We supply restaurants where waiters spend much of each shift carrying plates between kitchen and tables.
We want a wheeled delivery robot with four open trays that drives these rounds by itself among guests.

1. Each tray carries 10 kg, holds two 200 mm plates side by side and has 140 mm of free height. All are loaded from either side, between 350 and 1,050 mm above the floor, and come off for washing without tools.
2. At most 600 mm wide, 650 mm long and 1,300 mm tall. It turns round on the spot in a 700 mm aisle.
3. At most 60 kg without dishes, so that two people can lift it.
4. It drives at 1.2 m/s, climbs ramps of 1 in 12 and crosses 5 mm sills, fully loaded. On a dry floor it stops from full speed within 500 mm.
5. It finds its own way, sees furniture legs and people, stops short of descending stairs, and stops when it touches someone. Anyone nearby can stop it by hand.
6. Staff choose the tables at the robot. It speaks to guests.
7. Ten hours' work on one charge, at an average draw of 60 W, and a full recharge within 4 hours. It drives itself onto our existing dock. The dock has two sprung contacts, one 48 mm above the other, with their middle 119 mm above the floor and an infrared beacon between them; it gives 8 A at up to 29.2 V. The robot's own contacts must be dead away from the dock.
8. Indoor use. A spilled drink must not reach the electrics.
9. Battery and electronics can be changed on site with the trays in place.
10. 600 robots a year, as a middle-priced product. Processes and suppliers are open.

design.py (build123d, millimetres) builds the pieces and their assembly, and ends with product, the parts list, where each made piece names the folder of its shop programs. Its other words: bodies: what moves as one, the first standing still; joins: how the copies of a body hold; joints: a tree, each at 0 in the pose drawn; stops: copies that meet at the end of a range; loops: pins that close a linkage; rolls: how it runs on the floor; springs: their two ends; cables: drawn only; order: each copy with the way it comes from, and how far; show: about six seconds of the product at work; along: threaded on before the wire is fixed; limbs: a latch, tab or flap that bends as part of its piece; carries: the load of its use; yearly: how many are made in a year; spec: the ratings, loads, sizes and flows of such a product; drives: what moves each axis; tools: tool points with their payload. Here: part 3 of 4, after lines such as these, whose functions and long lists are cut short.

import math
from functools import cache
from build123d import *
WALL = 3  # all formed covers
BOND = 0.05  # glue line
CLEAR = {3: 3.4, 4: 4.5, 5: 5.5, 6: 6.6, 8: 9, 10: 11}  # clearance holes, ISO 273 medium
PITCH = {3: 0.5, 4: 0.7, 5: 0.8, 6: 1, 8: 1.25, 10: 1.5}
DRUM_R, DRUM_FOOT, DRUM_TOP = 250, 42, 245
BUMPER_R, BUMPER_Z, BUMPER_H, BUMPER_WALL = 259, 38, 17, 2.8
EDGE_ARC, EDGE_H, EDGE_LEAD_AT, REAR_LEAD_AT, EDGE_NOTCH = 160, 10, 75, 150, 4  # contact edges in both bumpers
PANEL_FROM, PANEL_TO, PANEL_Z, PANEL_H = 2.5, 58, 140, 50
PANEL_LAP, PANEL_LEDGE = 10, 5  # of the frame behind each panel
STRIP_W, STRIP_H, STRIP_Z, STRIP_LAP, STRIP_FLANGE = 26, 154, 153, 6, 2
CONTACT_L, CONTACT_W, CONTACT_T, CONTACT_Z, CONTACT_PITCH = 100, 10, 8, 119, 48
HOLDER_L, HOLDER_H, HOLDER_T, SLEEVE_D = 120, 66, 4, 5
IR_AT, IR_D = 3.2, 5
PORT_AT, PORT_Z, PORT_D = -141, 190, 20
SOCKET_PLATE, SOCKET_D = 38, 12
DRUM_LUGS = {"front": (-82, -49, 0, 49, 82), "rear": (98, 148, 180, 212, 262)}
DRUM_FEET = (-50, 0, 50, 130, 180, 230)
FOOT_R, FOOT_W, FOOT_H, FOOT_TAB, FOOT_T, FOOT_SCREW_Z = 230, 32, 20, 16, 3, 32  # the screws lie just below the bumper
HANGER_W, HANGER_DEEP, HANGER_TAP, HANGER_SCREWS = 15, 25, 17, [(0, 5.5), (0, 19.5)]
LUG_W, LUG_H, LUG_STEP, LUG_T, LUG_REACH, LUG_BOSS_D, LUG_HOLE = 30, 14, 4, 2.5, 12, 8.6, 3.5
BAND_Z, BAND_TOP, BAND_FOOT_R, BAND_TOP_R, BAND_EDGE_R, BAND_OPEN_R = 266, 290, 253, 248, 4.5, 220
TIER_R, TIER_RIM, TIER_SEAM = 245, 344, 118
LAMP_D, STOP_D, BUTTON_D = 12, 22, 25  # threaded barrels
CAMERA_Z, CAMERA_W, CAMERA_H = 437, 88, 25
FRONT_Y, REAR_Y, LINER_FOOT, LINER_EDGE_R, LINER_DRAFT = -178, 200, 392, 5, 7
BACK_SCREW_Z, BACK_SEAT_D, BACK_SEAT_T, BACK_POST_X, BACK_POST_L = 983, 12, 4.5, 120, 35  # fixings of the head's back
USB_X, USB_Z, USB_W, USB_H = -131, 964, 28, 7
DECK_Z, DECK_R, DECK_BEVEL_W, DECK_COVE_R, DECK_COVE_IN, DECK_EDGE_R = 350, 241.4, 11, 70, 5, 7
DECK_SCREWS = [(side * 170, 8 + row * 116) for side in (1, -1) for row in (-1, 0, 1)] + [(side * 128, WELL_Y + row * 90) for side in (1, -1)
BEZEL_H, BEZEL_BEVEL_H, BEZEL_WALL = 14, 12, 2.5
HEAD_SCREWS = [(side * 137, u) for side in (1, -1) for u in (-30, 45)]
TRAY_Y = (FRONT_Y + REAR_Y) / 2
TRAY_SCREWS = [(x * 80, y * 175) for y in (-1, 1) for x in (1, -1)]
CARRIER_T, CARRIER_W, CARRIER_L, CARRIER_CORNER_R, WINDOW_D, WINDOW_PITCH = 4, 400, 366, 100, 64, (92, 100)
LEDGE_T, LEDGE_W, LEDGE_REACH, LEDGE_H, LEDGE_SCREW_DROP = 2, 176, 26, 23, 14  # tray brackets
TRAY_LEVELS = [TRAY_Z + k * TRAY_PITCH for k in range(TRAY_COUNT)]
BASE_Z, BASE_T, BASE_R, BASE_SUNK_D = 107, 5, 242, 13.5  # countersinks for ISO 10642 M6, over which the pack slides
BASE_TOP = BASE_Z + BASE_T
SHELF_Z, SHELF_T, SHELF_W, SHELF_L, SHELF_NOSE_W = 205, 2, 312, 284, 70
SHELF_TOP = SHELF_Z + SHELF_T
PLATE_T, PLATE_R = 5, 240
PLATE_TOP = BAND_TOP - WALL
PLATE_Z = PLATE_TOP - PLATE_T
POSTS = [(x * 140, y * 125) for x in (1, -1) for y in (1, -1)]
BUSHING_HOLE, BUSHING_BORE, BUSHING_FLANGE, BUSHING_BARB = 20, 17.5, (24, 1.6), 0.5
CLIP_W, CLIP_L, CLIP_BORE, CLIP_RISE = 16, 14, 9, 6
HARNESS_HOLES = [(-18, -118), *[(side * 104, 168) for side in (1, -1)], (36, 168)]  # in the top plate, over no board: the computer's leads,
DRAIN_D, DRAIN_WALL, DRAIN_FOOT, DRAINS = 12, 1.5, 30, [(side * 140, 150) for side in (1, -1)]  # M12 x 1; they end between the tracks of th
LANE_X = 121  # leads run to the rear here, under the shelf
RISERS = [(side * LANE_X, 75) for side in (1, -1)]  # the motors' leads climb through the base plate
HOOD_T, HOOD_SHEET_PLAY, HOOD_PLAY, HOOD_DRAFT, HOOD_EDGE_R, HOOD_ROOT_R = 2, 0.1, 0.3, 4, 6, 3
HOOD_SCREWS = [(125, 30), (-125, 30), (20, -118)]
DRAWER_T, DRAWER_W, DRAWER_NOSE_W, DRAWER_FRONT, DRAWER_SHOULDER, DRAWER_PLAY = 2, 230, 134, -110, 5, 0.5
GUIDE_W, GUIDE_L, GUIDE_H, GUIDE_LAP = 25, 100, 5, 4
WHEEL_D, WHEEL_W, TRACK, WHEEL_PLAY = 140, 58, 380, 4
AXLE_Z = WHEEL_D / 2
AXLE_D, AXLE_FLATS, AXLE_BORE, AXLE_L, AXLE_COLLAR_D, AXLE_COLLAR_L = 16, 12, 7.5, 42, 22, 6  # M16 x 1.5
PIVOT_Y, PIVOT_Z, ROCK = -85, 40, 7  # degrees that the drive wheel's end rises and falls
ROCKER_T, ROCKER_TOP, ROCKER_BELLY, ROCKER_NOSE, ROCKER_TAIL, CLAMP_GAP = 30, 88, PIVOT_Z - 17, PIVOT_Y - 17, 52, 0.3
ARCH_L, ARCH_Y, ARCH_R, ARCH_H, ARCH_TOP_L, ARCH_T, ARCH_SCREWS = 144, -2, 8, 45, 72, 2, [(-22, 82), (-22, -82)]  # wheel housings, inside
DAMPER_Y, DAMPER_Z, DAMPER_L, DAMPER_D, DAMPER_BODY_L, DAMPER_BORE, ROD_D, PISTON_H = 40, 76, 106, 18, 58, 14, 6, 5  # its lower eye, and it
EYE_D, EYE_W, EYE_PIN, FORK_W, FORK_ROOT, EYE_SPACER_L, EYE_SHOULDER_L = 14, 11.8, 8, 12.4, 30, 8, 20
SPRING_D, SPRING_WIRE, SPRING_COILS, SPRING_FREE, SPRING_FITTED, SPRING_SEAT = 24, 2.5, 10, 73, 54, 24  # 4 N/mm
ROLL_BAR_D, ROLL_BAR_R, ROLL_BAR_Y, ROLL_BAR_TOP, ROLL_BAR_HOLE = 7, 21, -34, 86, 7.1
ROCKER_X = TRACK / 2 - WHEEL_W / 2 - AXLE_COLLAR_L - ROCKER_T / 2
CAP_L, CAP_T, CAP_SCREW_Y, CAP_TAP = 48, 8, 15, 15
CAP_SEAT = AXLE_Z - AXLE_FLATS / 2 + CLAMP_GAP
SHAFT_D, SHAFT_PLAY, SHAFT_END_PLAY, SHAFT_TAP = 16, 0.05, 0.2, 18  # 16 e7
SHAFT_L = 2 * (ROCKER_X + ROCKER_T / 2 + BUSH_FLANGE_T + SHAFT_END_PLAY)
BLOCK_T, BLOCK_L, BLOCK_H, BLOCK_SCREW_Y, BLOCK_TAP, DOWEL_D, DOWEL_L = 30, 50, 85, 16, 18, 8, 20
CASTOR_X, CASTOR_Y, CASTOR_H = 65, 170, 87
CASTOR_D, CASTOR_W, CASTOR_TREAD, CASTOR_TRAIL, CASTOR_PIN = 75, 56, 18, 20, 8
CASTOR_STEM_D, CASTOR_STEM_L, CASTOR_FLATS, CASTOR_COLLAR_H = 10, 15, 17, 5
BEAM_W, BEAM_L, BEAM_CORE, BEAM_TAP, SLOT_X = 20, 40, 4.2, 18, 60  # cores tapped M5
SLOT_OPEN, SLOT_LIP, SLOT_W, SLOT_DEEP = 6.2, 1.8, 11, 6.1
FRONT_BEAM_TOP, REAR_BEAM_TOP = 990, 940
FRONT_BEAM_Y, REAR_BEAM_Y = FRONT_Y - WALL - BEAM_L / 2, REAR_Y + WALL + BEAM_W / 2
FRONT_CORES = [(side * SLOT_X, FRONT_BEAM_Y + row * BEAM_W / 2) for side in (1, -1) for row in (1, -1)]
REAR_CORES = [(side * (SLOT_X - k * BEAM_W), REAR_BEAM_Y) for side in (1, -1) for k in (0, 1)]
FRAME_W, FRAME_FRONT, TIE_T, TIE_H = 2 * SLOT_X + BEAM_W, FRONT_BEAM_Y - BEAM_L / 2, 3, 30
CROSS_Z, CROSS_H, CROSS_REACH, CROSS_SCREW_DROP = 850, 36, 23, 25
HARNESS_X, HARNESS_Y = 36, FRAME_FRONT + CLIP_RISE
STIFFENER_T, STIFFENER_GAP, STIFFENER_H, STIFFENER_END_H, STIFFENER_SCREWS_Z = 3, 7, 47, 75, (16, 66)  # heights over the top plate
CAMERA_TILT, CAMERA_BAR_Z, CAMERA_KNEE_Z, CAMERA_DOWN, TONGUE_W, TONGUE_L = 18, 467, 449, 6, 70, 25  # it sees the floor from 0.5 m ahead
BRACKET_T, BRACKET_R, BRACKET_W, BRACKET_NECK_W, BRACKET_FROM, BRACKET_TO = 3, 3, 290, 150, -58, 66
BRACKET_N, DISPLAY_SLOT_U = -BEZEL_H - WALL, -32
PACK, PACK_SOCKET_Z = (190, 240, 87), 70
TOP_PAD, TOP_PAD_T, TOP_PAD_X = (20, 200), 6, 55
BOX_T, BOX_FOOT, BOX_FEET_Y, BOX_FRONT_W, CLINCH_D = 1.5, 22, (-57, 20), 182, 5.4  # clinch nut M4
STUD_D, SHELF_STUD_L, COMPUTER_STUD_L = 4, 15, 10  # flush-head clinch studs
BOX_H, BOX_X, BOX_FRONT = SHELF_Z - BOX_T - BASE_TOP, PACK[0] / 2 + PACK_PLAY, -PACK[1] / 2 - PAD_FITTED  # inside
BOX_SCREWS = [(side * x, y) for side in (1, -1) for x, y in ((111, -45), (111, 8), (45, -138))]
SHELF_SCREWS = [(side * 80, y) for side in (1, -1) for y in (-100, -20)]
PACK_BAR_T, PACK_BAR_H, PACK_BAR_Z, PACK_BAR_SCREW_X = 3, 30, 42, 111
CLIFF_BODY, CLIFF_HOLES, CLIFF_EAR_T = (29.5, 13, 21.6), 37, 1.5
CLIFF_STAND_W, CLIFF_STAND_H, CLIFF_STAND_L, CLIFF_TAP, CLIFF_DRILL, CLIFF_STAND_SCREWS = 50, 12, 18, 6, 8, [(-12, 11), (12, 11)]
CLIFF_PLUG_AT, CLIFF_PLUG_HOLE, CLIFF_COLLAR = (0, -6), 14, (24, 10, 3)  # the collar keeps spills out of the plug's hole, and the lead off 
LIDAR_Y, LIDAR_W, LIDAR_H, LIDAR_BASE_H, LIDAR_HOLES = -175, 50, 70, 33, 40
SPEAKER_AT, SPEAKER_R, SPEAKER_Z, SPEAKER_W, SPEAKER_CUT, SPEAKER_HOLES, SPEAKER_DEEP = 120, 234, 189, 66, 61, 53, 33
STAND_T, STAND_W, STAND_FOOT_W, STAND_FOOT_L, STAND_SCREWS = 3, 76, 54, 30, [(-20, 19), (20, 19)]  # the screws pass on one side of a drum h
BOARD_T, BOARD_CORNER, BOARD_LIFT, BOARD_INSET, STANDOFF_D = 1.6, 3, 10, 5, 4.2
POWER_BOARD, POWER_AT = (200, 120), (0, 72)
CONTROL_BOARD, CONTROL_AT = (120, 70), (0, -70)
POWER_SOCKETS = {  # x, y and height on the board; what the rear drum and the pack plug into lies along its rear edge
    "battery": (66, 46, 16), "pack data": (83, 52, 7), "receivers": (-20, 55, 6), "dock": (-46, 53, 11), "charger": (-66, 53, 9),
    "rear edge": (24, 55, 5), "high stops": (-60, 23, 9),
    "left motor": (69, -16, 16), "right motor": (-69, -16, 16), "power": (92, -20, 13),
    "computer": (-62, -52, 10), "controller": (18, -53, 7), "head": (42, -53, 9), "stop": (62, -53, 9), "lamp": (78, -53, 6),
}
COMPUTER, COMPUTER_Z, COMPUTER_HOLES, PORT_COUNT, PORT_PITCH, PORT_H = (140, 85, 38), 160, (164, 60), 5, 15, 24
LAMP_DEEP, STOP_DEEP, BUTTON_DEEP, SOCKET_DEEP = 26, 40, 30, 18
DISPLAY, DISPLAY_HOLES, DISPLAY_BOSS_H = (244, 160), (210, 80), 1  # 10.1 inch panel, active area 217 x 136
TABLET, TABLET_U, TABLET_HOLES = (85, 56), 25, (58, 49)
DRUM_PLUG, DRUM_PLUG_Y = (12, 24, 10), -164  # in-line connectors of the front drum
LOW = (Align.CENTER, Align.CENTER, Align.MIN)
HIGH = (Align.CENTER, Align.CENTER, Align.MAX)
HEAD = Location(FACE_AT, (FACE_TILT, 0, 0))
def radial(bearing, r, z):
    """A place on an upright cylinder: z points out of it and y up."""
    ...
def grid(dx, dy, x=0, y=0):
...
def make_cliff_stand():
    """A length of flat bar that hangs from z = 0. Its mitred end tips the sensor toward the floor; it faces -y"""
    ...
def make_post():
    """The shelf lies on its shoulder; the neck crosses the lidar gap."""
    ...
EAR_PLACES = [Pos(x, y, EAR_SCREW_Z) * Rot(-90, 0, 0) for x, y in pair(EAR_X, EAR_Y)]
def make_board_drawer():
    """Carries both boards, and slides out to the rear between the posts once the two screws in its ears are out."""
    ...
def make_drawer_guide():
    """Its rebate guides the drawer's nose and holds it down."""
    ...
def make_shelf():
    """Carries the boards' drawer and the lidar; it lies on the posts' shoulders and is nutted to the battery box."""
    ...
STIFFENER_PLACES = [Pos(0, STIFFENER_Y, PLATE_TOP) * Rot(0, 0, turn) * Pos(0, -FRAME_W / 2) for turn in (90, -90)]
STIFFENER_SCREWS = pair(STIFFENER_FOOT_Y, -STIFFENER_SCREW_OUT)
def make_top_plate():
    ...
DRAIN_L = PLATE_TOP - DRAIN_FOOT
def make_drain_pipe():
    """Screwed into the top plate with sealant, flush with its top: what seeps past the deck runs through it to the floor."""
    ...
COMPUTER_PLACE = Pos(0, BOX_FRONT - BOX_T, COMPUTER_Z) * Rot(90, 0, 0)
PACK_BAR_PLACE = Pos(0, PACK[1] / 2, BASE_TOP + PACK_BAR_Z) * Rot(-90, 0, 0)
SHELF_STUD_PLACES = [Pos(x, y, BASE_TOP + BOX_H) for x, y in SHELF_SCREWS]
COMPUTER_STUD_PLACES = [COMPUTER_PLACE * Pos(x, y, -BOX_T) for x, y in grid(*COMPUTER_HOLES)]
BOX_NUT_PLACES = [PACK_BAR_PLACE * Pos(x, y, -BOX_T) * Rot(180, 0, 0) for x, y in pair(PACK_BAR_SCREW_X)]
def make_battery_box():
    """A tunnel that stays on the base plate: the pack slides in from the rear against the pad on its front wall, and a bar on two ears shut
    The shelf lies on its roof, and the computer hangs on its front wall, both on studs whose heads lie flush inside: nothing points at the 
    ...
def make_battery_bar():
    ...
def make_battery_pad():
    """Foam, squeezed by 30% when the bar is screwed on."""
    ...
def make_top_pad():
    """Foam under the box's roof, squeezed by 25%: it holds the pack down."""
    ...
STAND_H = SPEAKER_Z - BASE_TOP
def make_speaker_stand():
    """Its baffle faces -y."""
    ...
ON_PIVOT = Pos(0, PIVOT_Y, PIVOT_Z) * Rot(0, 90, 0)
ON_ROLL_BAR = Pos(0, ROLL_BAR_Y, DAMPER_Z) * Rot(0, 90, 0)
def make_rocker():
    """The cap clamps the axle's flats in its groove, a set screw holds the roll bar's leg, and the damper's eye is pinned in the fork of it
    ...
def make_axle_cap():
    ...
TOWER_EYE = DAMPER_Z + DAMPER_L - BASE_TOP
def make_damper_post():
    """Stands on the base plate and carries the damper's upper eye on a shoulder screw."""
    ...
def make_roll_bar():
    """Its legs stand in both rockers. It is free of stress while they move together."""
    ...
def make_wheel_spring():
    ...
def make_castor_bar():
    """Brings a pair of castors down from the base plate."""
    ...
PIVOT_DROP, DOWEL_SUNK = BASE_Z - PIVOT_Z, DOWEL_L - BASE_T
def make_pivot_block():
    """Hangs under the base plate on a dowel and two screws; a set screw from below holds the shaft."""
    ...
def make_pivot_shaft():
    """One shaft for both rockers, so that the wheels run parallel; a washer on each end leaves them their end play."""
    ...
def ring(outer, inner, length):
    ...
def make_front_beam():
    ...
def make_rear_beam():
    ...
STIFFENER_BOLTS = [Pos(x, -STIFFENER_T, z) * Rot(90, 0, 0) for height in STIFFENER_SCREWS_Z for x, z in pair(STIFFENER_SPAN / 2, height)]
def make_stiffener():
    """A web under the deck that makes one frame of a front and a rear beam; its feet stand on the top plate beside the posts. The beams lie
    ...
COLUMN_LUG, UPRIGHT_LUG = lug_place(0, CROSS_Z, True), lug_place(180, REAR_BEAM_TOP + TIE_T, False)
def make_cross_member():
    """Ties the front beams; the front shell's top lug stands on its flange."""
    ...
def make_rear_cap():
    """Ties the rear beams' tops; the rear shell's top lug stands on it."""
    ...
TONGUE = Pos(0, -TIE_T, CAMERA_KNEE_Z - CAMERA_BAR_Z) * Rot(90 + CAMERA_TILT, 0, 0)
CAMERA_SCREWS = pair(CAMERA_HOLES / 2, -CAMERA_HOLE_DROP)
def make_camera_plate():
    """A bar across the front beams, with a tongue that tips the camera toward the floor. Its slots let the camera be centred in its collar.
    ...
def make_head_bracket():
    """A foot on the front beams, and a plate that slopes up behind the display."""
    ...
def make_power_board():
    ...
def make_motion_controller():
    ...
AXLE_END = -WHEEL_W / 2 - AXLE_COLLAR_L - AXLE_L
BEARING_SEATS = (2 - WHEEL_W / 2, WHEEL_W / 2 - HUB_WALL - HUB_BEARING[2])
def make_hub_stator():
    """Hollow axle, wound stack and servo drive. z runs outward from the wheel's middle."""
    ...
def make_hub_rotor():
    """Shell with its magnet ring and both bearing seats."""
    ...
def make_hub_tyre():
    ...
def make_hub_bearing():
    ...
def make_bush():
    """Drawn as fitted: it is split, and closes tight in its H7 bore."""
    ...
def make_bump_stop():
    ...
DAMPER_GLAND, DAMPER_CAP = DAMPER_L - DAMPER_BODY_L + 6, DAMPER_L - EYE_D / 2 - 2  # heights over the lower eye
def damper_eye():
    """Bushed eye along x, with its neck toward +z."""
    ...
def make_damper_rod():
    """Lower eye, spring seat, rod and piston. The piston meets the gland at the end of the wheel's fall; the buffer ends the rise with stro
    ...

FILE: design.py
def make_damper_body():
    """Upper eye and oil cylinder, threaded outside for the nut that sets the spring's preload."""
    with BuildPart() as body:
        with Locations((0, 0, DAMPER_L - DAMPER_BODY_L)):
            Cylinder(DAMPER_D / 2, DAMPER_CAP - DAMPER_L + DAMPER_BODY_L, align=LOW)
        chamfer(body.edges().filter_by(GeomType.CIRCLE), 1)
        with Locations(Pos(0, 0, DAMPER_L) * Rot(180, 0, 0)):
            add(damper_eye())
        with Locations((0, 0, DAMPER_GLAND)):
            Cylinder(DAMPER_BORE / 2, DAMPER_CAP - DAMPER_GLAND - 2, align=LOW, mode=Mode.SUBTRACT)
            Cylinder(ROD_D / 2 + SHAFT_PLAY, DAMPER_GLAND, align=HIGH, mode=Mode.SUBTRACT)
    return body.part


def make_shoulder_screw(length):  # ISO 7379, 8 with M6; its shoulder stands on z = 0
    with BuildPart() as screw:
        Cylinder(6 / 2, 11, align=HIGH)
        Cylinder(EYE_PIN / 2 - 0.01, length, align=LOW)
        with Locations((0, 0, length)):
            Cylinder(13 / 2, 5.5, align=LOW)
        with BuildSketch(screw.faces().sort_by(Axis.Z)[-1]):
            RegularPolygon(4 / 2, 6, major_radius=False)
        extrude(amount=-3.3, mode=Mode.SUBTRACT)
    return screw.part


def make_lock_nut():  # ISO 7040 M6
    with BuildPart() as nut:
        add(make_nut(6, 10, 5.2))
        add(ring(9.4, 6, 7))
    return nut.part


CASTOR_AXLE = Pos(CASTOR_TRAIL, 0, CASTOR_D / 2 - CASTOR_H)
CASTOR_GAP = CASTOR_W - 2 * CASTOR_TREAD
CASTOR_PIN_L = CASTOR_COLLAR_H + 30


def make_castor_stem():
    with BuildPart() as stem:
        with BuildSketch():
            RegularPolygon(CASTOR_FLATS / 2, 6, major_radius=False)
        extrude(amount=-CASTOR_COLLAR_H)
        Cylinder(CASTOR_PIN / 2, CASTOR_PIN_L, align=HIGH)
        Cylinder(CASTOR_STEM_D / 2, CASTOR_STEM_L, align=LOW)
        chamfer(stem.edges().sort_by(Axis.Z)[-1], 1)
    return stem.part


def make_castor_hood():
    axle = CASTOR_AXLE * Rot(90, 0, 0)
    with BuildPart() as hood:
        with BuildSketch(Plane(axle)):
            Circle(CASTOR_D / 2 + 3)
            Rectangle(3 * CASTOR_D, 3 * CASTOR_D, rotation=35, align=(Align.CENTER, Align.MAX), mode=Mode.SUBTRACT)
        extrude(amount=CASTOR_W / 2 - 0.5, both=True)
        with Locations((0, 0, -CASTOR_COLLAR_H - 0.05)):  # holds the ball race
            Cylinder(CASTOR_GAP / 2 - 0.5, CASTOR_D * 0.6, align=HIGH)
        with Locations(axle):
            Cylinder(CASTOR_D * 0.3, CASTOR_GAP - 0.4)
            with Locations(*[(0, 0, side * (CASTOR_GAP / 2 + CASTOR_TREAD - 0.2)) for side in (1, -1)]):
                Cylinder(CASTOR_D / 2 + 1, 2 * CASTOR_TREAD, mode=Mode.SUBTRACT)
            Cylinder(3, CASTOR_W - 8)
        Cylinder(CASTOR_PIN / 2 + 0.05, CASTOR_PIN_L + 0.2, align=HIGH, mode=Mode.SUBTRACT)
    return hood.part

def make_castor_wheel():
    with BuildPart() as wheel:
        Cylinder(CASTOR_D / 2, CASTOR_TREAD, align=LOW)
        fillet(wheel.edges().filter_by(GeomType.CIRCLE), 2.5)
        with Locations((0, 0, CASTOR_TREAD - 1.5)):
            add(ring(CASTOR_D * 0.72, CASTOR_D * 0.24, 2), mode=Mode.SUBTRACT)
        Cylinder(3.05, CASTOR_TREAD - 3.9, align=LOW, mode=Mode.SUBTRACT)
    return wheel.part


PACK_SOCKETS = {name: (POWER_SOCKETS[name][0], PACK[1] / 2 + 8, PACK_SOCKET_Z) for name in ("battery", "pack data")}


def make_battery():
    with BuildPart() as pack:
        Box(*PACK, align=LOW)
        fillet(pack.edges(), 4)
        for socket, width in zip(PACK_SOCKETS.values(), (16, 10)):  # XT60 and CAN
            with Locations(socket):
                Box(width, 10, 9, align=(Align.CENTER, Align.MAX, Align.CENTER))
    return pack.part


def make_cliff_sensor():
    """Its back and ears lie on z = 0, and it looks along +z."""
    w, l, h = CLIFF_BODY
    with BuildPart() as sensor:
        with BuildSketch():
            SlotOverall(CLIFF_HOLES + 7.5, 7.5)
            with Locations(*pair(CLIFF_HOLES / 2)):
                Circle(1.6, mode=Mode.SUBTRACT)
        extrude(amount=CLIFF_EAR_T)
        Box(w, l, h, align=LOW)
        with Locations(*[(x, y, h) for x, y in pair(9)]):  # emitter and detector
            Cylinder(4.5, 2, mode=Mode.SUBTRACT)
        with Locations((0, l / 2)):
            Box(10, 8, 4, align=LOW)
    return sensor.part


def make_drum_plug():
    """Both halves, mated, in their holder; the leads run along y."""
    w, l, h = DRUM_PLUG
    with BuildPart() as connector:
        Box(w, l, h, align=LOW)
        Box(w + 6, l / 2, 2, align=(Align.CENTER, Align.MIN, Align.MIN))
        with Locations((0, 0, h)):  # latch
            Box(w / 3, l / 2, 2, align=LOW)
    return connector.part


def make_bumper_switch():
    """The bumper's outer lip presses it at a touch."""
    with BuildPart() as ribbon:
        with BuildSketch(Plane.XZ.rotated((0, 0, -90 - EDGE_ARC / 2))):
            add(outline(bumper_groove(EDGE_H, BOND)))
        revolve(axis=Axis.Z, revolution_arc=EDGE_ARC)
    return ribbon.part


def make_lidar():
    with BuildPart() as lidar:
        with BuildSketch():
            RectangleRounded(LIDAR_W, LIDAR_W, 5)
        extrude(amount=LIDAR_BASE_H)
        with Locations((0, 0, LIDAR_BASE_H)):
            Cone(LIDAR_W / 2 - 4, LIDAR_W / 2 - 1, LIDAR_H - LIDAR_BASE_H - 12, align=LOW)  # scan window
        with Locations((0, 0, LIDAR_H)):
            Cylinder(LIDAR_W / 2 - 1, 12, align=HIGH)
        with Locations(Pos(0, LIDAR_W / 2, 14) * Rot(-90, 0, 0)):
            Cylinder(5, 8, align=LOW)
        with GridLocations(LIDAR_HOLES, LIDAR_HOLES, 2, 2):
            Cylinder(3 / 2, 7, align=LOW, mode=Mode.SUBTRACT)
    return lidar.part


def make_computer():
    """Fanless box with fins, two fixing ears and sockets at both ends."""
    w, l, h = COMPUTER
    with BuildPart() as computer:
        Box(w, l, h, align=LOW)
        with Locations((0, 0, h)):
            with GridLocations(10, 0, 13, 1):
                Box(6, l, 9, align=HIGH, mode=Mode.SUBTRACT)
        with BuildSketch():
            RectangleRounded(COMPUTER_HOLES[0] + 14, COMPUTER_HOLES[1] + 16, 4)
            with GridLocations(*COMPUTER_HOLES, 2, 2):
                Circle(CLEAR[4] / 2, mode=Mode.SUBTRACT)
        extrude(amount=2)
        with Locations((0, 0, PORT_H)):
            with GridLocations(w, PORT_PITCH, 2, PORT_COUNT):
                Box(6, 12, 9)
    return computer.part


def make_display():
    """LCD, touch glass and steel back; it stands on four tapped bosses at z = 0."""
    with BuildPart() as display:
        with BuildSketch(Plane.XY.offset(DISPLAY_BOSS_H)):
            RectangleRounded(*DISPLAY, 4)
        extrude(amount=-BRACKET_N - BEZEL_WALL - DISPLAY_BOSS_H - 0.1)
        with GridLocations(*DISPLAY_HOLES, 2, 2):
            Cylinder(6, DISPLAY_BOSS_H, align=LOW)
            Cylinder(3 / 2, 6, align=LOW, mode=Mode.SUBTRACT)
    return display.part


TABLET_LIFT = 3.4


def make_screen_computer():
    """Android board on four feet, with its heat sink and sockets."""
    with BuildPart() as board:
        with GridLocations(*TABLET_HOLES, 2, 2):
            Cylinder(3, TABLET_LIFT, align=LOW)
        with BuildSketch(Plane.XY.offset(TABLET_LIFT)):
            RectangleRounded(TABLET[0], TABLET[1] + 2, 3)
        extrude(amount=BOARD_T)
        with Locations((0, 0, TABLET_LIFT + BOARD_T)):
            Box(28, 28, 8, align=LOW)
            with Locations((TABLET[0] / 2 - 7, 0), (7 - TABLET[0] / 2, 0)):
                Box(14, 30, 7, align=LOW)
        with GridLocations(*TABLET_HOLES, 2, 2):
            Cylinder(CLEAR[3] / 2, 20, mode=Mode.SUBTRACT)
    return board.part


CAMERA_BODY, CAMERA_NOSE = 14, 6


def make_depth_camera():
    with BuildPart() as camera:
        with BuildSketch():
            SlotOverall(CAMERA_W + 6, CAMERA_H + 4)
        extrude(amount=CAMERA_BODY)
        with BuildSketch():
            SlotOverall(CAMERA_W - 1, CAMERA_H - 1)
        extrude(amount=CAMERA_BODY + CAMERA_NOSE)
        with Locations((0, 0, CAMERA_BODY + CAMERA_NOSE)):
            for x, d in ((-28, 12), (0, 6), (28, 12)):  # projector, colour and infrared lenses
                with Locations((x, 0)):
                    Cylinder(d / 2, 2, mode=Mode.SUBTRACT)
        with Locations(*CAMERA_SCREWS):
            Cylinder(3 / 2, 6, align=LOW, mode=Mode.SUBTRACT)
    return camera.part


def make_speaker():
    """Flange on z = 0, cone toward +z."""
    r = SPEAKER_CUT / 2 - 0.6
    with BuildPart() as speaker:
        with BuildSketch():
            RectangleRounded(SPEAKER_W, SPEAKER_W, 8)
            with GridLocations(SPEAKER_HOLES, SPEAKER_HOLES, 2, 2):
                Circle(1.8, mode=Mode.SUBTRACT)
        extrude(amount=2)
        Cone(25, r, 19, align=HIGH)
        Cylinder(22.5, SPEAKER_DEEP, align=HIGH)
        with Locations((0, 0, 2)):
            Cone(9, r - 3, 14, align=HIGH, mode=Mode.SUBTRACT)
    return speaker.part


def panel_body(d, head, head_h, deep, bore):
    """A panel fitting: head on z = 0, threaded barrel, and contacts behind it."""
    with BuildPart() as body:
        Cylinder(head / 2, head_h, align=LOW)
        chamfer(body.edges().sort_by(Axis.Z)[-1], 1)
        Cylinder(d / 2, 12, align=HIGH)
        Cylinder(d / 2 - 1, deep, align=HIGH)
        with Locations((0, 0, head_h)):
            Cylinder(bore / 2, 8, align=HIGH, mode=Mode.SUBTRACT)
    return body.part


def make_stop_body():
    """The low pattern of stop button, for a 22.3 hole."""
    return panel_body(STOP_D, 31, 6, STOP_DEEP, 16.1)


def make_stop_head():
    with BuildPart() as head:
        with Locations((0, 0, 20)):
            Cylinder(14, 10, align=HIGH)
            fillet(head.edges().sort_by(Axis.Z)[-1], 3)
            Cylinder(8, 18, align=HIGH)
    return head.part


def make_button_body():
    return panel_body(BUTTON_D, 32, 4, BUTTON_DEEP, 24.1)


def make_button_cap():
    with BuildPart() as cap:
        with Locations((0, 0, -1)):
            Cylinder(12, 8, align=LOW)
        fillet(cap.edges().sort_by(Axis.Z)[-1], 2)
    return cap.part


def make_lamp():
    with BuildPart() as lamp:
        add(panel_body(LAMP_D, 16, 3, LAMP_DEEP, 8))
        Cylinder(4, 10)  # lens
    return lamp.part


def make_charge_socket():
    return panel_body(SOCKET_D, 14, 2, SOCKET_DEEP, 6.3)


def make_nut(d, flats, height):
    with BuildPart() as nut:
        with BuildSketch():
            RegularPolygon(flats / 2, 6, major_radius=False, rotation=30)
            Circle(d / 2, mode=Mode.SUBTRACT)
        extrude(amount=height)
    return nut.part


def behind_panel(flats, height, r):
    """Where a nut seats inside a curved wall whose outside has the radius r."""
    return Pos(0, 0, math.sqrt((r - WALL) ** 2 - (flats / 2) ** 2) - r - height)


def make_dock_receiver():
    with BuildPart() as receiver:
        Cylinder(IR_D / 2 - BOND, HOLDER_T + WALL - 1, align=LOW)
        Cylinder(4, 6, align=HIGH)
    return receiver.part


def make_ring_terminal():
    with BuildPart() as terminal:
        Cylinder(3.5, 0.8, align=LOW)
        Box(12, 3.6, 0.8, align=(Align.MIN, Align.CENTER, Align.MIN))
        with Locations(Pos(7, 0, 2.4) * Rot(0, 90, 0)):
            Cylinder(2, 8, align=LOW)
        Cylinder(1.6, 3, mode=Mode.SUBTRACT)
    return terminal.part


def make_light_strip():
    with BuildPart() as strip:
        add(arc_band(FRAME_SEAT - WALL - BOND, 3, PANEL_LEDGE - 10, PANEL_LEDGE, 2 - PANEL_ARC / 2, PANEL_ARC / 2 - 2))
    return strip.part


def make_service_socket():
    with BuildPart() as socket:
        Box(USB_W + 4, USB_H + 5, 12, align=HIGH)
        with BuildSketch():
            SlotOverall(USB_W - 0.6, USB_H - 0.6)
        extrude(amount=WALL - 1)
        Box(12.5, 5, 18, mode=Mode.SUBTRACT)
    return socket.part


def make_antenna():
    with BuildPart() as antenna:
        Box(14, 80, 1, align=LOW)
    return antenna.part


def make_bushing(t):
    """Snaps into a panel that lies from z = 0 down; slits part its wall into four fingers."""
    r, bore, (flange, lip) = BUSHING_HOLE / 2 - BOND, BUSHING_BORE / 2, BUSHING_FLANGE
    with BuildPart() as bushing:
        with BuildSketch(Plane.XZ):
            Polygon((bore, lip), (bore, -t - 5), (r - 0.3, -t - 5), (BUSHING_HOLE / 2 + BUSHING_BARB, -t - BOND), (r, -t - BOND), (r, 0), (flange / 2, 0), (flange / 2, lip), align=None)
        revolve(axis=Axis.Z)
        with PolarLocations(r, 4):
            Box(5, 2, t + 5, align=HIGH, mode=Mode.SUBTRACT)
    return bushing.part


def make_cable_clip():
    """Its adhesive pad lies on z = 0, and the bundle runs along y."""
    with BuildPart() as clip:
        Box(CLIP_W, CLIP_L, CLIP_RISE - CLIP_BORE / 2, align=LOW)
        with BuildSketch(Plane.XZ):
            with Locations((0, CLIP_RISE)):
                Circle(CLIP_BORE / 2 + 1)
                Circle(CLIP_BORE / 2 - 0.1, mode=Mode.SUBTRACT)
        extrude(amount=3, both=True)
    return clip.part


def make_clinch_nut():
    with BuildPart() as nut:
        Cylinder(7.9 / 2, 2, align=LOW)
        Cylinder(CLINCH_D / 2, 0.9, align=HIGH)
        Cylinder(4 / 2, 6, mode=Mode.SUBTRACT)
    return nut.part


DECK_POST_L = DECK_Z - WALL - PLATE_TOP


def make_standoff(length):
    """M4 at both ends, 7 across flats."""
    with BuildPart() as standoff:
        Cylinder(4.13, length, align=LOW)
        chamfer(standoff.edges().filter_by(GeomType.CIRCLE), 0.56)
        with BuildSketch():
            RegularPolygon(7 / 2, 6, major_radius=False, rotation=30)
        extrude(amount=length, mode=Mode.INTERSECT)
        with Locations((0, 0, 5), (0, 0, length - 5)):
            Cylinder(4 / 2, 10, mode=Mode.SUBTRACT)
    return standoff.part


SLOT_NUT_T, SLOT_BALL_D = 3.4, 3


def make_slot_nut():
    """Its shoulders bear under the lips at z = 0, and its sprung ball on the slot's floor keeps it where it is set; the slot runs along y."""
    with BuildPart() as nut:
        extrude(Plane.XZ.offset(-5) * outline(both([(3.2, -SLOT_NUT_T), (5, -1.6), (5, 0), (2.95, 0), (2.95, 0.9)])), amount=15)
        with Locations((0, -7, SLOT_LIP - SLOT_DEEP + SLOT_BALL_D / 2)):
            Sphere(SLOT_BALL_D / 2)
        Cylinder(5 / 2, 10, mode=Mode.SUBTRACT)
    return nut.part


def make_stud(length):
    with BuildPart() as stud:
        Cylinder(STUD_D / 2, length, align=LOW)
        chamfer(stud.edges().sort_by(Axis.Z)[-1], 0.48)
    return stud.part


def make_dowel(d, length):
    with BuildPart() as dowel:
        Cylinder(d / 2, length, align=LOW)
        chamfer(dowel.edges().filter_by(GeomType.CIRCLE), 0.6)
    return dowel.part


def make_set_screw():  # ISO 4026 M6 x 10
    with BuildPart() as screw:
        Cylinder(6 / 2, 10, align=HIGH)
        chamfer(screw.edges().sort_by(Axis.Z)[0], 0.6)
        with BuildSketch():
            RegularPolygon(3 / 2, 6, major_radius=False)
        extrude(amount=-3.1, mode=Mode.SUBTRACT)
    return screw.part


def make_sunk_screw(d, length):  # ISO 10642
    head_d, key = {4: (8.96, 2.5), 6: (13.44, 4)}[d]
    with BuildPart() as screw:
        Cylinder(d / 2, length, align=HIGH)
        Cone(d / 2, head_d / 2, (head_d - d) / 2, align=HIGH)
        with BuildSketch():
            RegularPolygon(key / 2, 6, major_radius=False)
        extrude(amount=-0.6 * key, mode=Mode.SUBTRACT)
    return screw.part


@cache
def make_screw(d, length, head_d, head_h, key=0):
    """Head on z = 0 and shank down; a low head is domed. Without a key size it has a cross recess."""
    with BuildPart() as screw:
        Cylinder(head_d / 2, head_h, align=LOW)
        fillet(screw.edges().sort_by(Axis.Z)[-1], head_h * (0.1 if head_h == d else 0.7))
        Cylinder(d / 2, length, align=HIGH)
        chamfer(screw.edges().sort_by(Axis.Z)[0], d / 10)
        with BuildSketch(Plane.XY.offset(head_h)):
            if key:
                RegularPolygon(key / 2, 6, major_radius=False)
            else:
                Rectangle(d, d / 4)
                Rectangle(d / 4, d)
        extrude(amount=-head_h * 0.55, mode=Mode.SUBTRACT)
    return screw.part


def button_screw(d, length):  # ISO 7380
    return make_screw(d, length, *{3: (5.7, 1.65, 2), 4: (7.6, 2.2, 2.5), 5: (9.5, 2.75, 3), 6: (10.5, 3.3, 4), 8: (14, 4.4, 5)}[d])


def cap_screw(d, length):  # ISO 4762
    return make_screw(d, length, *{3: (5.5, 3, 2.5), 6: (10, 6, 5)}[d])


def tapping_screw(d, length):
    return make_screw(d, length, *{3.5: (6.6, 2.9), 4.2: (8, 3.5)}[d])


# ---------------------------------------------------------------- places

FLIP = Rot(180, 0, 0)
SIDES = [Location(), Rot(0, 0, 180)]  # the left and the right one
WHEEL_PLACES = [side * Pos(TRACK / 2, 0, AXLE_Z) * Rot(0, 90, 0) for side in SIDES]
ROCKER_PLACES = [Pos(x, y) for x, y in pair(ROCKER_X)]
DAMPER_PLACES = [place * Pos(0, DAMPER_Y, DAMPER_Z) for place in ROCKER_PLACES]
TOWER_EYES = [Pos(side * TOWER_FACE, DAMPER_Y, BASE_TOP + TOWER_EYE) * Rot(0, side * 90, 0) for side in (1, -1)]
FORK_EYES = [Pos(side * (ROCKER_X - ROCKER_T / 2), DAMPER_Y, DAMPER_Z) * Rot(0, side * 90, 0) for side in (1, -1)]
CLIFF_SEATS = [place * CLIFF_SEAT for place in CLIFF_PLACES]
SHAFT_ENDS = [ON_PIVOT * turn * Pos(0, 0, SHAFT_L / 2) for turn in (Location(), FLIP)]
CASTOR_PLACES = [Pos(x, y, CASTOR_H) * Rot(0, 0, 90) for x, y in CASTORS]  # all trail, as when it drives forward
SPEAKER_PLACES = [place * Pos(0, 0, STAND_H) * Rot(90, 0, 0) for place in STAND_PLACES]
DRUM_LUG_PLACES = [Rot(0, 0, bearing) * Pos(0, WALL + LUG_REACH - DRUM_R, DRUM_TOP - WALL) * Rot(0, 180, 0) for half in DRUM_LUGS.values() for bearing in half]
FOOT_PLACES = [place * Pos(0, 0, DRUM_FOOT - BASE_Z) for place in HANGER_PLACES]
FOOT_SCREW_PLACES = [radial(bearing, FOOT_R + WALL, FOOT_SCREW_Z) for bearing in DRUM_FEET]
PANEL_PLACES = [Pos(0, 0, PANEL_Z) * Rot(0, 0, side * (PANEL_FROM + PANEL_TO) / 2) for side in (1, -1)]
HOLDER_PLACE = Pos(0, 0, CONTACT_Z) * Rot(0, 0, 180)
CONTACT_SCREW_PLACES = [HOLDER_PLACE * radial(bearing, HOLDER_R - 0.03, z) * FLIP * Rot(0, 0, -90) for bearing, z in CONTACT_SCREWS]
RECEIVER_PLACES = [HOLDER_PLACE * radial(side * IR_AT, HOLDER_R - 0.04, 0) for side in (1, -1)]
PORT_PLACE = Pos(0, 0, PORT_Z) * Rot(0, 0, PORT_AT)
SOCKET_PLACE = PORT_PLACE * radial(0, DRUM_R - WALL, 0)
CAMERA_PLATE_PLACE = Pos(0, FRAME_FRONT, CAMERA_BAR_Z)
CAMERA_PLACE = CAMERA_PLATE_PLACE * TONGUE * Pos(0, -CAMERA_DOWN)
TIE_LEVELS = (CAMERA_BAR_Z, CROSS_Z - CROSS_SCREW_DROP)
TIE_SCREW_PLACES = [Pos(x, FRAME_FRONT - TIE_T, z) * Rot(90, 0, 0) for height in TIE_LEVELS for x, z in pair(SLOT_X, height)]
STIFFENER_BOLT_PLACES = [place * bolt for place in STIFFENER_PLACES for bolt in STIFFENER_BOLTS]
LINERS = [Pos(0, FRONT_Y), Pos(0, REAR_Y) * Rot(0, 0, 180)]  # their faces, which look along +y
LEDGE_PLACES = [liner * Pos(0, 0, z - CARRIER_T) for z in TRAY_LEVELS for liner in LINERS]
LEDGE_SCREW_PLACES = [place * Pos(x, LEDGE_T, z) * Rot(-90, 0, 0) for place in LEDGE_PLACES for x, z in pair(SLOT_X, -LEDGE_SCREW_DROP)]
BACK_SCREW_PLACES = [seat * Pos(0, 0, BACK_SEAT_T) * Rot(0, 0, 180) for seat in BACK_SEATS]
SLOT_GRIPS = ((TIE_SCREW_PLACES, TIE_T), (STIFFENER_BOLT_PLACES, STIFFENER_T), (LEDGE_SCREW_PLACES, LEDGE_T + WALL), (BACK_SCREW_PLACES, BACK_SEAT_T))
SLOT_NUT_PLACES = [place * Pos(0, 0, -grip - SLOT_LIP) for places, grip in SLOT_GRIPS for place in places]
COLUMN_BOSS_PLACES, UPRIGHT_BOSS_PLACES = [
    [liner * Pos(x, -WALL, z) * Rot(-90, 0, 0) * Rot(0, 0, 180 * (x < 0)) for x, z in bosses] for liner, bosses in zip(LINERS, (COLUMN_BOSSES, UPRIGHT_BOSSES))
]
TRAY_PLACES = [Pos(0, TRAY_Y, z) for z in TRAY_LEVELS]
BRACKET_BACK = HEAD * Pos(0, 0, BRACKET_N - BRACKET_T)
TABLET_PLACE = BRACKET_BACK * Pos(0, TABLET_U) * FLIP
BOARD_Z = SHELF_TOP + BOARD_LIFT
ANTENNA_Z = 800
CLIP_PLACES = [Pos(HARNESS_X, FRAME_FRONT, z) * Rot(-90, 0, 0) for z in TIE_LEVELS]
CLIP_PLACES += [Pos(x, y, SHELF_Z) * FLIP for x, y in grid(2 * LANE_X, 170, 0, 15)]
TOP_LUG_PLACES, WASHER_T, PIVOT_WASHER_T = [COLUMN_LUG, UPRIGHT_LUG], 0.5, 2


def placed(piece, places):
    return [place * piece for place in places]


def level(points, z, turn=Location()):
    return [Pos(x, y, z) * turn for x, y in points]


def each(places, *moves):
    return [place * move for place in places for move in moves]


if __name__ == "__main__":
    assembly = Compound(children=[
        Pos(0, 0, BASE_Z) * make_base_plate(),  # Base plate-1
        *placed(make_castor_bar(), level(CASTOR_BARS, BASE_Z)),  # Castor bar
        *placed(make_pivot_block(), level(BLOCKS, BASE_Z)),  # Pivot block
        *placed(make_dowel(DOWEL_D, DOWEL_L), level(BLOCKS, BASE_Z - DOWEL_SUNK)),  # Block dowel
        *placed(button_screw(8, 20), level(BLOCK_SCREWS, BASE_TOP)),  # Block screw
        *placed(make_sunk_screw(6, 20), level(CASTOR_BAR_SCREWS, BASE_TOP)),  # Castor bar screw
        ON_PIVOT * Pos(0, 0, -SHAFT_L / 2) * make_pivot_shaft(),  # Pivot shaft-1
        *placed(make_set_screw(), level(BLOCKS, PIVOT_Z - (SHAFT_D - SHAFT_PLAY) / 2 - 10, FLIP)),  # Shaft set screw
        *placed(make_bump_stop(), level(BUFFERS, BASE_Z)),  # Bump stop
        *placed(make_post(), level(POSTS, BASE_TOP)),  # Post
        *placed(button_screw(8, 20), level(POSTS, BASE_Z, FLIP) + level(POSTS, PLATE_TOP)),  # Post screw
        *placed(make_rocker(), ROCKER_PLACES),  # Rocker
        *placed(make_bush(), each(ROCKER_PLACES, *[ON_PIVOT * turn * Pos(0, 0, ROCKER_T / 2) for turn in (Location(), FLIP)])),  # Pivot bush
        *placed(ring(24, 8.4, PIVOT_WASHER_T), SHAFT_ENDS),  # Pivot washer
        *placed(button_screw(8, 16), each(SHAFT_ENDS, Pos(0, 0, PIVOT_WASHER_T))),  # Pivot screw
        Pos(0, ROLL_BAR_Y) * make_roll_bar(),  # Roll bar-1
        *placed(make_set_screw(), each(ROCKER_PLACES, ON_ROLL_BAR * Pos(0, 0, ROLL_BAR_D / 2 + 10))),  # Roll bar screw
        *placed(make_damper_post(), level(TOWERS, BASE_TOP)),  # Damper post
        *placed(button_screw(6, 20), level(TOWER_SCREWS, BASE_Z, FLIP)),  # Damper post screw
        *placed(make_damper_body(), DAMPER_PLACES),  # Damper body
        *placed(make_damper_rod(), DAMPER_PLACES),  # Damper rod
        *placed(make_wheel_spring(), each(DAMPER_PLACES, Pos(0, 0, SPRING_SEAT))),  # Wheel spring
        *placed(make_nut(DAMPER_D, SPRING_D, 5), each(DAMPER_PLACES, Pos(0, 0, SPRING_SEAT + SPRING_FITTED))),  # Damper nut
        *placed(make_shoulder_screw(ROCKER_T), FORK_EYES),  # Damper pin
        *placed(make_lock_nut(), each(FORK_EYES, FLIP)),  # Damper pin nut
        *placed(ring(EYE_D, EYE_PIN + 0.2, EYE_SPACER_L), TOWER_EYES),  # Damper spacer
        *placed(make_shoulder_screw(EYE_SHOULDER_L), TOWER_EYES),  # Damper screw
        *placed(make_castor_stem(), CASTOR_PLACES),  # Castor stem
        *placed(make_castor_hood(), CASTOR_PLACES),  # Castor hood
        *placed(make_castor_wheel(), each(CASTOR_PLACES, *[CASTOR_AXLE * Rot(turn, 0, 0) * Pos(0, 0, CASTOR_GAP / 2) for turn in (90, -90)])),  # Castor wheel
        *placed(make_hub_stator(), WHEEL_PLACES),  # Hub motor stator
        *placed(make_hub_rotor(), WHEEL_PLACES),  # Hub motor rotor
        *placed(make_hub_tyre(), WHEEL_PLACES),  # Hub motor tyre
        *placed(make_hub_bearing(), each(WHEEL_PLACES, *[Pos(0, 0, z) for z in BEARING_SEATS])),  # Hub motor bearing
        *placed(make_nut(AXLE_D, 24, 8), each(WHEEL_PLACES, Pos(0, 0, AXLE_END + AXLE_L - ROCKER_T - 8))),  # Axle nut
        *placed(make_axle_cap(), each(ROCKER_PLACES, Pos(0, 0, CAP_SEAT - CLAMP_GAP))),  # Axle cap
        *placed(cap_screw(6, 20), each(ROCKER_PLACES, *level([(0, CAP_SCREW_Y), (0, -CAP_SCREW_Y)], CAP_SEAT - CLAMP_GAP - CAP_T, FLIP))),  # Cap screw
        *placed(make_drum_hanger(), HANGER_PLACES),  # Drum hanger
        *placed(make_sunk_screw(6, 20), each(HANGER_PLACES, *level(HANGER_SCREWS, BASE_T))),  # Hanger screw
        *placed(make_wheel_housing(), ARCH_PLACES),  # Wheel housing
        *placed(button_screw(4, 6), each(ARCH_PLACES, *level(ARCH_SCREWS, ARCH_T))),  # Housing screw
        *placed(make_drum_plug(), level(pair(LANE_X, DRUM_PLUG_Y), BASE_TOP)),  # Drum plug
        *placed(make_cliff_stand(), CLIFF_PLACES),  # Cliff stand
        *placed(make_cliff_sensor(), CLIFF_SEATS),  # Cliff sensor
        *placed(button_screw(3, 6), each(CLIFF_SEATS, *level(pair(CLIFF_HOLES / 2), CLIFF_EAR_T))),  # Cliff sensor screw
        *placed(button_screw(4, 12), each(CLIFF_PLACES, *level(CLIFF_STAND_SCREWS, PLATE_T))),  # Cliff stand screw
        *placed(ring(*CLIFF_COLLAR), each(CLIFF_PLACES, Pos(*CLIFF_PLUG_AT, PLATE_T))),  # Cliff lead collar
        Pos(0, 0, BASE_TOP) * make_battery(),  # Battery-1
        Pos(0, 0, BASE_TOP) * make_battery_box(),  # Battery box-1
        Pos(0, BOX_FRONT, BASE_TOP + PACK[2] / 2) * Rot(90, 0, 0) * make_battery_pad(),  # Battery pad-1
        *placed(make_top_pad(), level(pair(TOP_PAD_X), BASE_TOP + BOX_H)),  # Top pad
        *placed(make_stud(SHELF_STUD_L), SHELF_STUD_PLACES),  # Shelf stud
        *placed(make_stud(COMPUTER_STUD_L), COMPUTER_STUD_PLACES),  # Computer stud
        *placed(make_clinch_nut(), BOX_NUT_PLACES),  # Box nut
        *placed(button_screw(4, 6), level(BOX_SCREWS, BASE_TOP + BOX_T)),  # Box screw
        PACK_BAR_PLACE * make_battery_bar(),  # Battery bar-1

        *placed(button_screw(4, 10), each([PACK_BAR_PLACE], *level(pair(PACK_BAR_SCREW_X), PACK_BAR_T))),  # Battery bar screw
        *placed(make_speaker_stand(), STAND_PLACES),  # Speaker stand
        *placed(button_screw(4, 8), each(STAND_PLACES, *level(STAND_SCREWS, STAND_T))),  # Stand screw
        *placed(make_speaker(), SPEAKER_PLACES),  # Speaker
        *placed(button_screw(3, 6), each(SPEAKER_PLACES, *level(grid(SPEAKER_HOLES, SPEAKER_HOLES), 2))),  # Speaker screw
        Pos(0, 0, SHELF_Z) * make_shelf(),  # Shelf-1
        *placed(make_drawer_guide(), each([Pos(0, DRAWER_FRONT + GUIDE_L / 2, SHELF_TOP)], *SIDES)),  # Drawer guide
        *placed(make_nut(STUD_D, 7, 3.2), level(SHELF_SCREWS, SHELF_TOP + GUIDE_H)),  # Shelf nut
        *placed(make_clinch_nut(), each(EAR_PLACES, Pos(0, 0, -SHELF_T) * FLIP)),  # Ear nut
        Pos(0, 0, SHELF_TOP) * make_board_drawer(),  # Board drawer-1
        *placed(button_screw(4, 8), each(EAR_PLACES, Pos(0, 0, DRAWER_T))),  # Drawer screw
        *placed(ring(STANDOFF_D, 3, BOARD_LIFT), level(BOARD_SCREWS, SHELF_TOP)),  # Board standoff
        Pos(*POWER_AT, BOARD_Z) * make_power_board(),  # Power board-1
        Pos(*CONTROL_AT, BOARD_Z) * make_motion_controller(),  # Motion controller-1
        *placed(button_screw(3, 6), level(BOARD_SCREWS, BOARD_Z + BOARD_T)),  # Board screw
        Pos(0, LIDAR_Y, SHELF_TOP) * make_lidar(),  # Lidar-1
        *placed(button_screw(3, 8), level(grid(LIDAR_HOLES, LIDAR_HOLES, 0, LIDAR_Y), SHELF_Z, FLIP)),  # Lidar screw
        make_front_drum(),  # Front drum-1
        make_rear_drum(),  # Rear drum-1
        *placed(make_shell_lug(), DRUM_LUG_PLACES + TIER_LUG_PLACES + TOP_LUG_PLACES),  # Shell lug
        *placed(tapping_screw(4.2, 16), level(COVER_SCREWS, DRUM_TOP)),  # Cover screw
        *placed(make_drum_foot(), FOOT_PLACES),  # Drum foot
        *placed(button_screw(5, 16), FOOT_SCREW_PLACES),  # Drum screw
        *placed(make_light_panel(), PANEL_PLACES),  # Light panel
        *placed(make_panel_frame(), PANEL_PLACES),  # Panel frame
        *placed(make_light_strip(), PANEL_PLACES),  # LED strip
        *placed(make_side_strip(), [Pos(0, 0, STRIP_Z) * Rot(0, 0, side * 90) for side in (1, -1)]),  # Side strip
        HOLDER_PLACE * make_contact_holder(),  # Contact holder-1
        *placed(make_charging_strip(), CONTACT_PLACES),  # Charging strip
        *placed(ring(SLEEVE_D, 3.2, HOLDER_T), each(CONTACT_SCREW_PLACES[:2], FLIP)),  # Contact sleeve
        *placed(make_ring_terminal(), CONTACT_SCREW_PLACES[:2]),  # Ring terminal
        *placed(button_screw(3, 8), each(CONTACT_SCREW_PLACES[:2], Pos(0, 0, 0.8)) + CONTACT_SCREW_PLACES[2:]),  # Contact screw
        *placed(make_dock_receiver(), RECEIVER_PLACES),  # Dock receiver
        PORT_PLACE * make_socket_plate(),  # Socket plate-1
        SOCKET_PLACE * make_charge_socket(),  # Charge socket-1
        SOCKET_PLACE * behind_panel(14, 3, DRUM_R - WALL) * make_nut(SOCKET_D, 14, 3),  # Charge socket nut-1
        PORT_PLACE * make_port_flap(),  # Port flap-1
        *placed(make_bumper(), [Pos(0, 0, BUMPER_Z) * Rot(0, 0, turn) for turn in (180, 0)]),  # Bumper
        *placed(make_bumper_switch(), each([Pos(0, 0, BUMPER_Z)], *SIDES)),  # Bumper switch
        Pos(0, 0, DRUM_TOP) * make_front_cover(),  # Front cover-1
        Pos(0, 0, DRUM_TOP) * make_rear_cover(),  # Rear cover-1
        Pos(0, 0, DRUM_TOP - 2 * WALL - BOND) * PANE_PLACE * make_floor_pane(),  # Floor pane-1
        Pos(0, 0, DRUM_TOP) * Rot(0, 0, 180) * make_gap_strip(),  # Gap strip-1
        Pos(0, 0, PLATE_Z) * make_top_plate(),  # Top plate-1
        Pos(0, 0, HOOD_Z) * make_bay_hood(),  # Bay hood-1
        *placed(button_screw(4, 8), level(HOOD_SCREWS, HOOD_Z + HOOD_H - HOOD_T, FLIP)),  # Hood screw
        *placed(make_drain_pipe(), level(DRAINS, DRAIN_FOOT)),  # Drain pipe
        *placed(make_bushing(PLATE_T), level(RISERS, BASE_TOP) + level(HARNESS_HOLES, PLATE_TOP)),  # Plate bushing
        Pos(0, 0, BAND_TOP) * make_band(),  # Band-1
        *placed(make_front_beam(), level(grid(2 * SLOT_X, 0, 0, FRONT_BEAM_Y)[::2], PLATE_TOP)),  # Front beam
        *placed(make_rear_beam(), level(grid(2 * SLOT_X - BEAM_W, 0, 0, REAR_BEAM_Y)[::2], PLATE_TOP, Rot(0, 0, 90))),  # Rear beam
        *placed(button_screw(5, 20), level(FRONT_CORES + REAR_CORES, PLATE_Z, FLIP)),  # Beam screw
        *placed(make_slot_nut(), SLOT_NUT_PLACES),  # Slot nut
        *placed(make_stiffener(), STIFFENER_PLACES),  # Stiffener
        *placed(button_screw(5, 8), each(STIFFENER_PLACES, *level(STIFFENER_SCREWS, STIFFENER_T)) + STIFFENER_BOLT_PLACES),  # Stiffener screw
        *placed(make_standoff(DECK_POST_L), level(DECK_SCREWS, PLATE_TOP)),  # Deck standoff
        *placed(button_screw(4, 10), level(DECK_SCREWS, PLATE_Z, FLIP) + level(DECK_SCREWS, DECK_Z)),  # Deck screw
        COMPUTER_PLACE * make_computer(),  # Computer-1
        *placed(make_nut(STUD_D, 7, 3.2), each([COMPUTER_PLACE], *level(grid(*COMPUTER_HOLES), 2))),  # Computer nut
        CAMERA_PLATE_PLACE * make_camera_plate(),  # Camera plate-1
        CAMERA_PLACE * make_depth_camera(),  # Depth camera-1
        *placed(button_screw(3, 8), each([CAMERA_PLACE], *level(CAMERA_SCREWS, -TIE_T, FLIP))),  # Camera screw
        Pos(0, FRAME_FRONT, CROSS_Z) * make_cross_member(),  # Cross member-1
        *placed(button_screw(5, 8), TIE_SCREW_PLACES),  # Tie screw
        Pos(0, 0, REAR_BEAM_TOP) * make_rear_cap(),  # Rear cap-1
        *placed(button_screw(5, 16), level(REAR_CORES, REAR_BEAM_TOP + TIE_T) + level(FRONT_CORES, FRONT_BEAM_TOP + BRACKET_T)),  # Beam top screw
        make_front_shell(),  # Front shell-1
        Rot(0, 0, 180) * make_rear_shell(),  # Rear shell-1
        *placed(ring(7, 3.2, WASHER_T), each(TIER_LUG_PLACES + TOP_LUG_PLACES, Pos(0, 0, LUG_H))),  # Lug washer
        *placed(cap_screw(3, 25), each(TIER_LUG_PLACES, Pos(0, 0, LUG_H + WASHER_T))),  # Lug screw
        *placed(cap_screw(3, 20), each(TOP_LUG_PLACES, Pos(0, 0, LUG_H + WASHER_T))),  # Top lug screw
        *placed(make_column_boss(), COLUMN_BOSS_PLACES),  # Column boss
        *placed(make_upright_boss(), UPRIGHT_BOSS_PLACES),  # Upright boss
        Pos(0, 0, CAMERA_Z) * make_camera_collar(),  # Camera collar-1
        LAMP_PLACE * make_lamp(),  # Charge lamp-1
        LAMP_PLACE * behind_panel(15, 3, TIER_R) * make_nut(LAMP_D, 15, 3),  # Charge lamp nut-1
        *placed(make_stop_body(), STOPS),  # Stop button body
        *placed(make_stop_head(), STOPS),  # Stop button head
        *placed(make_nut(STOP_D, 27, 5), each(STOPS, behind_panel(27, 5, TIER_R))),  # Stop button nut
        BUTTON_PLACES[0] * make_button_body(),  # Power button body-1
        BUTTON_PLACES[0] * make_button_cap(),  # Power button cap-1
        BUTTON_PLACES[0] * behind_panel(29, 4, TIER_R) * make_nut(BUTTON_D, 29, 4),  # Power button nut-1
        BUTTON_PLACES[1] * make_button_body(),  # Start button body-1
        BUTTON_PLACES[1] * make_button_cap(),  # Start button cap-1
        BUTTON_PLACES[1] * behind_panel(29, 4, TIER_R) * make_nut(BUTTON_D, 29, 4),  # Start button nut-1
        make_rim_seal(1),  # Left rim seal-1
        make_rim_seal(-1),  # Right rim seal-1
        make_deck(),  # Deck-1
        make_head_bracket(),  # Head bracket-1
        Pos(HARNESS_X, HARNESS_Y, FRONT_BEAM_TOP + BRACKET_T) * make_bushing(BRACKET_T),  # Head bushing-1
        *placed(make_standoff(BACK_POST_L), BACK_POST_TIPS),  # Head post
        *placed(make_sunk_screw(4, 10), each([HEAD], *level(BACK_POSTS, BRACKET_N))),  # Head post screw
        *placed(make_cable_clip(), CLIP_PLACES),  # Cable clip
        TABLET_PLACE * make_screen_computer(),  # Screen computer-1
        *placed(button_screw(3, 8), each([TABLET_PLACE], *level(grid(*TABLET_HOLES), TABLET_LIFT + BOARD_T))),  # Screen computer screw
        HEAD * Pos(0, 0, BRACKET_N) * make_display(),  # Display-1
        *placed(button_screw(3, 8), each([BRACKET_BACK], *level(grid(*DISPLAY_HOLES), 0, FLIP))),  # Display screw
        HEAD * make_chin(),  # Chin-1
        HEAD * make_bezel(),  # Bezel-1
        *placed(tapping_screw(3.5, 16), each([BRACKET_BACK], *level(HEAD_SCREWS, 0, FLIP))),  # Bezel screw
        make_front_liner(),  # Front liner-1
        make_head_back(),  # Head back-1
        *placed(button_screw(4, 12), each(BACK_POST_TIPS, Pos(0, 0, -BACK_PAD_T) * FLIP)),  # Head back screw
        Pos(USB_X, FRONT_Y - WALL, USB_Z) * Rot(-90, 0, 0) * make_service_socket(),  # Service socket-1
        make_rear_liner(),  # Rear liner-1
        *placed(make_antenna(), level([(14, REAR_Y + WALL), (-14, REAR_Y + WALL)], ANTENNA_Z, Rot(-90, 0, 0))),  # Antenna
        *placed(tapping_screw(3.5, 13), each(COLUMN_BOSS_PLACES + UPRIGHT_BOSS_PLACES, Pos(0, 0, WALL))),  # Liner screw
        *placed(make_tray_bracket(), LEDGE_PLACES),  # Tray bracket
        *placed(make_clinch_nut(), each(LEDGE_PLACES, *level(LEDGE_NUTS, -LEDGE_T, FLIP))),  # Bracket nut
        *placed(button_screw(5, 10), LEDGE_SCREW_PLACES + BACK_SCREW_PLACES),  # Slot screw
        *placed(make_tray_carrier(), each(TRAY_PLACES, Pos(0, 0, -CARRIER_T))),  # Tray carrier
        *placed(make_tray(), TRAY_PLACES),  # Tray
        *placed(button_screw(4, 10), each(TRAY_PLACES, *level(TRAY_SCREWS, 0))),  # Tray screw
    ])


# ---------------------------------------------------------------- product


def named(piece, *numbers):
    """Copies by number; two numbers are the first and the last."""
    return [f"{piece}-{k}" for k in (range(numbers[0], numbers[1] + 1) if len(numbers) == 2 else numbers)]


def at(place, x=0, y=0, z=0):
    return [round(v, 3) for v in (place * Pos(x, y, z)).position]


def facing(place, way=1):
    return [round(way * v, 5) for v in place.z_axis.direction]


def put(copies, way=None, travel=40):
    copies = [copies] if isinstance(copies, str) else copies
    return {"put": copies, "from": way, "travel": travel} if way else {"put": copies}


def group(name, *steps):
    return {"group": name, "steps": list(steps)}


def made(name, material, finish, **more):
    return {name: {"folder": name.lower().replace(" ", "_"), "material": material, "finish": finish, **more}}


def unit(bought, material, finish, grams, *threads, **more):
    return {"bought": bought, "material": material, "finish": finish, "grams": grams, **({"threads": list(threads)} if threads else {}), **more}


def thread(d, z0, z1, x=0, y=0, male=False, pitch=None):
    return {"male": male, "d": d, "pitch": pitch or PITCH[d], "from": [x, y, z0], "to": [x, y, z1]}


def tapped(d, z0, z1, points):
    return [thread(d, z0, z1, x, y) for x, y in points]


UP, DOWN, FRONT, REAR, LEFT, RIGHT = [0, 0, 1], [0, 0, -1], [0, -1, 0], [0, 1, 0], [1, 0, 0], [-1, 0, 0]
WHITE, BLACK, STEEL = "#f4f4f4 plastic", "#1d1d1f plastic", "zinc steel"
HUB = "hub servo motor 24 V 186 W, 8.5 N m, 140 x 58, with drive and magnetic encoder, IP65"
CASTOR = "apparatus castor, two soft-tread wheels 75, ball-race swivel on a stem M10 x 15, 60 kg"
DAMPER = "coil-over oil damper, 106 between bushed eyes of 8 as fitted, stroke 36, 0.3 N s/mm, rebound stop, body M18 x 1 with self-locking preload nut"
STOP = "emergency stop button 22 mm, 28 mm low head, twist release, 2 NC, 24 V 3 A"
BUTTONS = {"Power": "raised stainless push button, latching, M25 barrel, 30 V 5 A", "Start": "raised stainless push button, momentary, M25 barrel, 30 V 5 A"}
LAMP = "panel charge indicator (LED), M12 x 1 barrel with nut, 16 mm head, 24 V 0.4 W"
SOCKET = "DC barrel socket, panel 5.5 x 2.5, M12, 30 V 5 A"
# The metric screws have a nylon locking patch, and studs, stems and plain nuts take threadlocker; all are drawn plain
SCREWS = {
    "ISO7380 M3x6": ["Speaker screw", "Board screw", "Cliff sensor screw"],
    "ISO7380 M3x8": ["Lidar screw", "Contact screw", "Camera screw", "Screen computer screw", "Display screw"],
    "ISO7380 M4x6": ["Box screw", "Housing screw"],
    "ISO7380 M4x8": ["Stand screw", "Drawer screw", "Hood screw"],
    "ISO7380 M4x10": ["Battery bar screw", "Deck screw", "Tray screw"],
    "ISO7380 M4x12": ["Head back screw", "Cliff stand screw"],
    "ISO7380 M5x8": ["Tie screw", "Stiffener screw"],
    "ISO7380 M5x10": ["Slot screw"],
    "ISO7380 M5x16": ["Beam top screw", "Drum screw"],
    "ISO7380 M5x20": ["Beam screw"],
    "ISO7380 M6x20": ["Damper post screw"],
    "ISO7380 M8x16": ["Pivot screw"],
    "ISO7380 M8x20": ["Post screw", "Block screw"],
    "ISO4762 M3x20": ["Top lug screw"],
    "ISO4762 M3x25": ["Lug screw"],
    "ISO4762 M6x20": ["Cap screw"],
    "ISO4026 M6x10": ["Shaft set screw", "Roll bar screw"],
    "ISO10642 M4x10": ["Head post screw"],
    "ISO10642 M6x20": ["Castor bar screw", "Hanger screw"],
    "TAPPING 3.5x13": ["Liner screw"],
    "TAPPING 3.5x16": ["Bezel screw"],
    "TAPPING 4.2x16": ["Cover screw"],
}

pieces = {
    **made("Base plate", "mild steel S235", STEEL),
    **made("Post", "free-cutting steel 11SMnPb30", STEEL),
    **made("Shelf", "steel DC01", STEEL),
    **made("Top plate", "aluminium 5052-H32", "aluminium", threads=[thread(DRAIN_D, 0, PLATE_T, x, y, pitch=1) for x, y in DRAINS]),
    **made("Battery box", "steel DC01", STEEL),
    **made("Battery bar", "steel DC01", STEEL),
    **made("Battery pad", "foam", "black foam"),
    **made("Speaker stand", "steel DC01", STEEL),
    **made("Cliff stand", "aluminium 6061-T6", "aluminium"),
    **made("Top pad", "foam", "black foam"),
    **made("Board drawer", "aluminium 5052-H32", "aluminium"),
    **made("Drawer guide", "aluminium 6063-T6", "aluminium"),
    **made("Bay hood", "ABS V0", BLACK),
    **made("Wheel housing", "ABS", BLACK),
    **made("Drain pipe", "aluminium 6063-T6", "aluminium", threads=[thread(DRAIN_D, DRAIN_L, DRAIN_L - PLATE_T, male=True, pitch=1)]),
    **made("Drum hanger", "aluminium 6061-T6", "aluminium"),
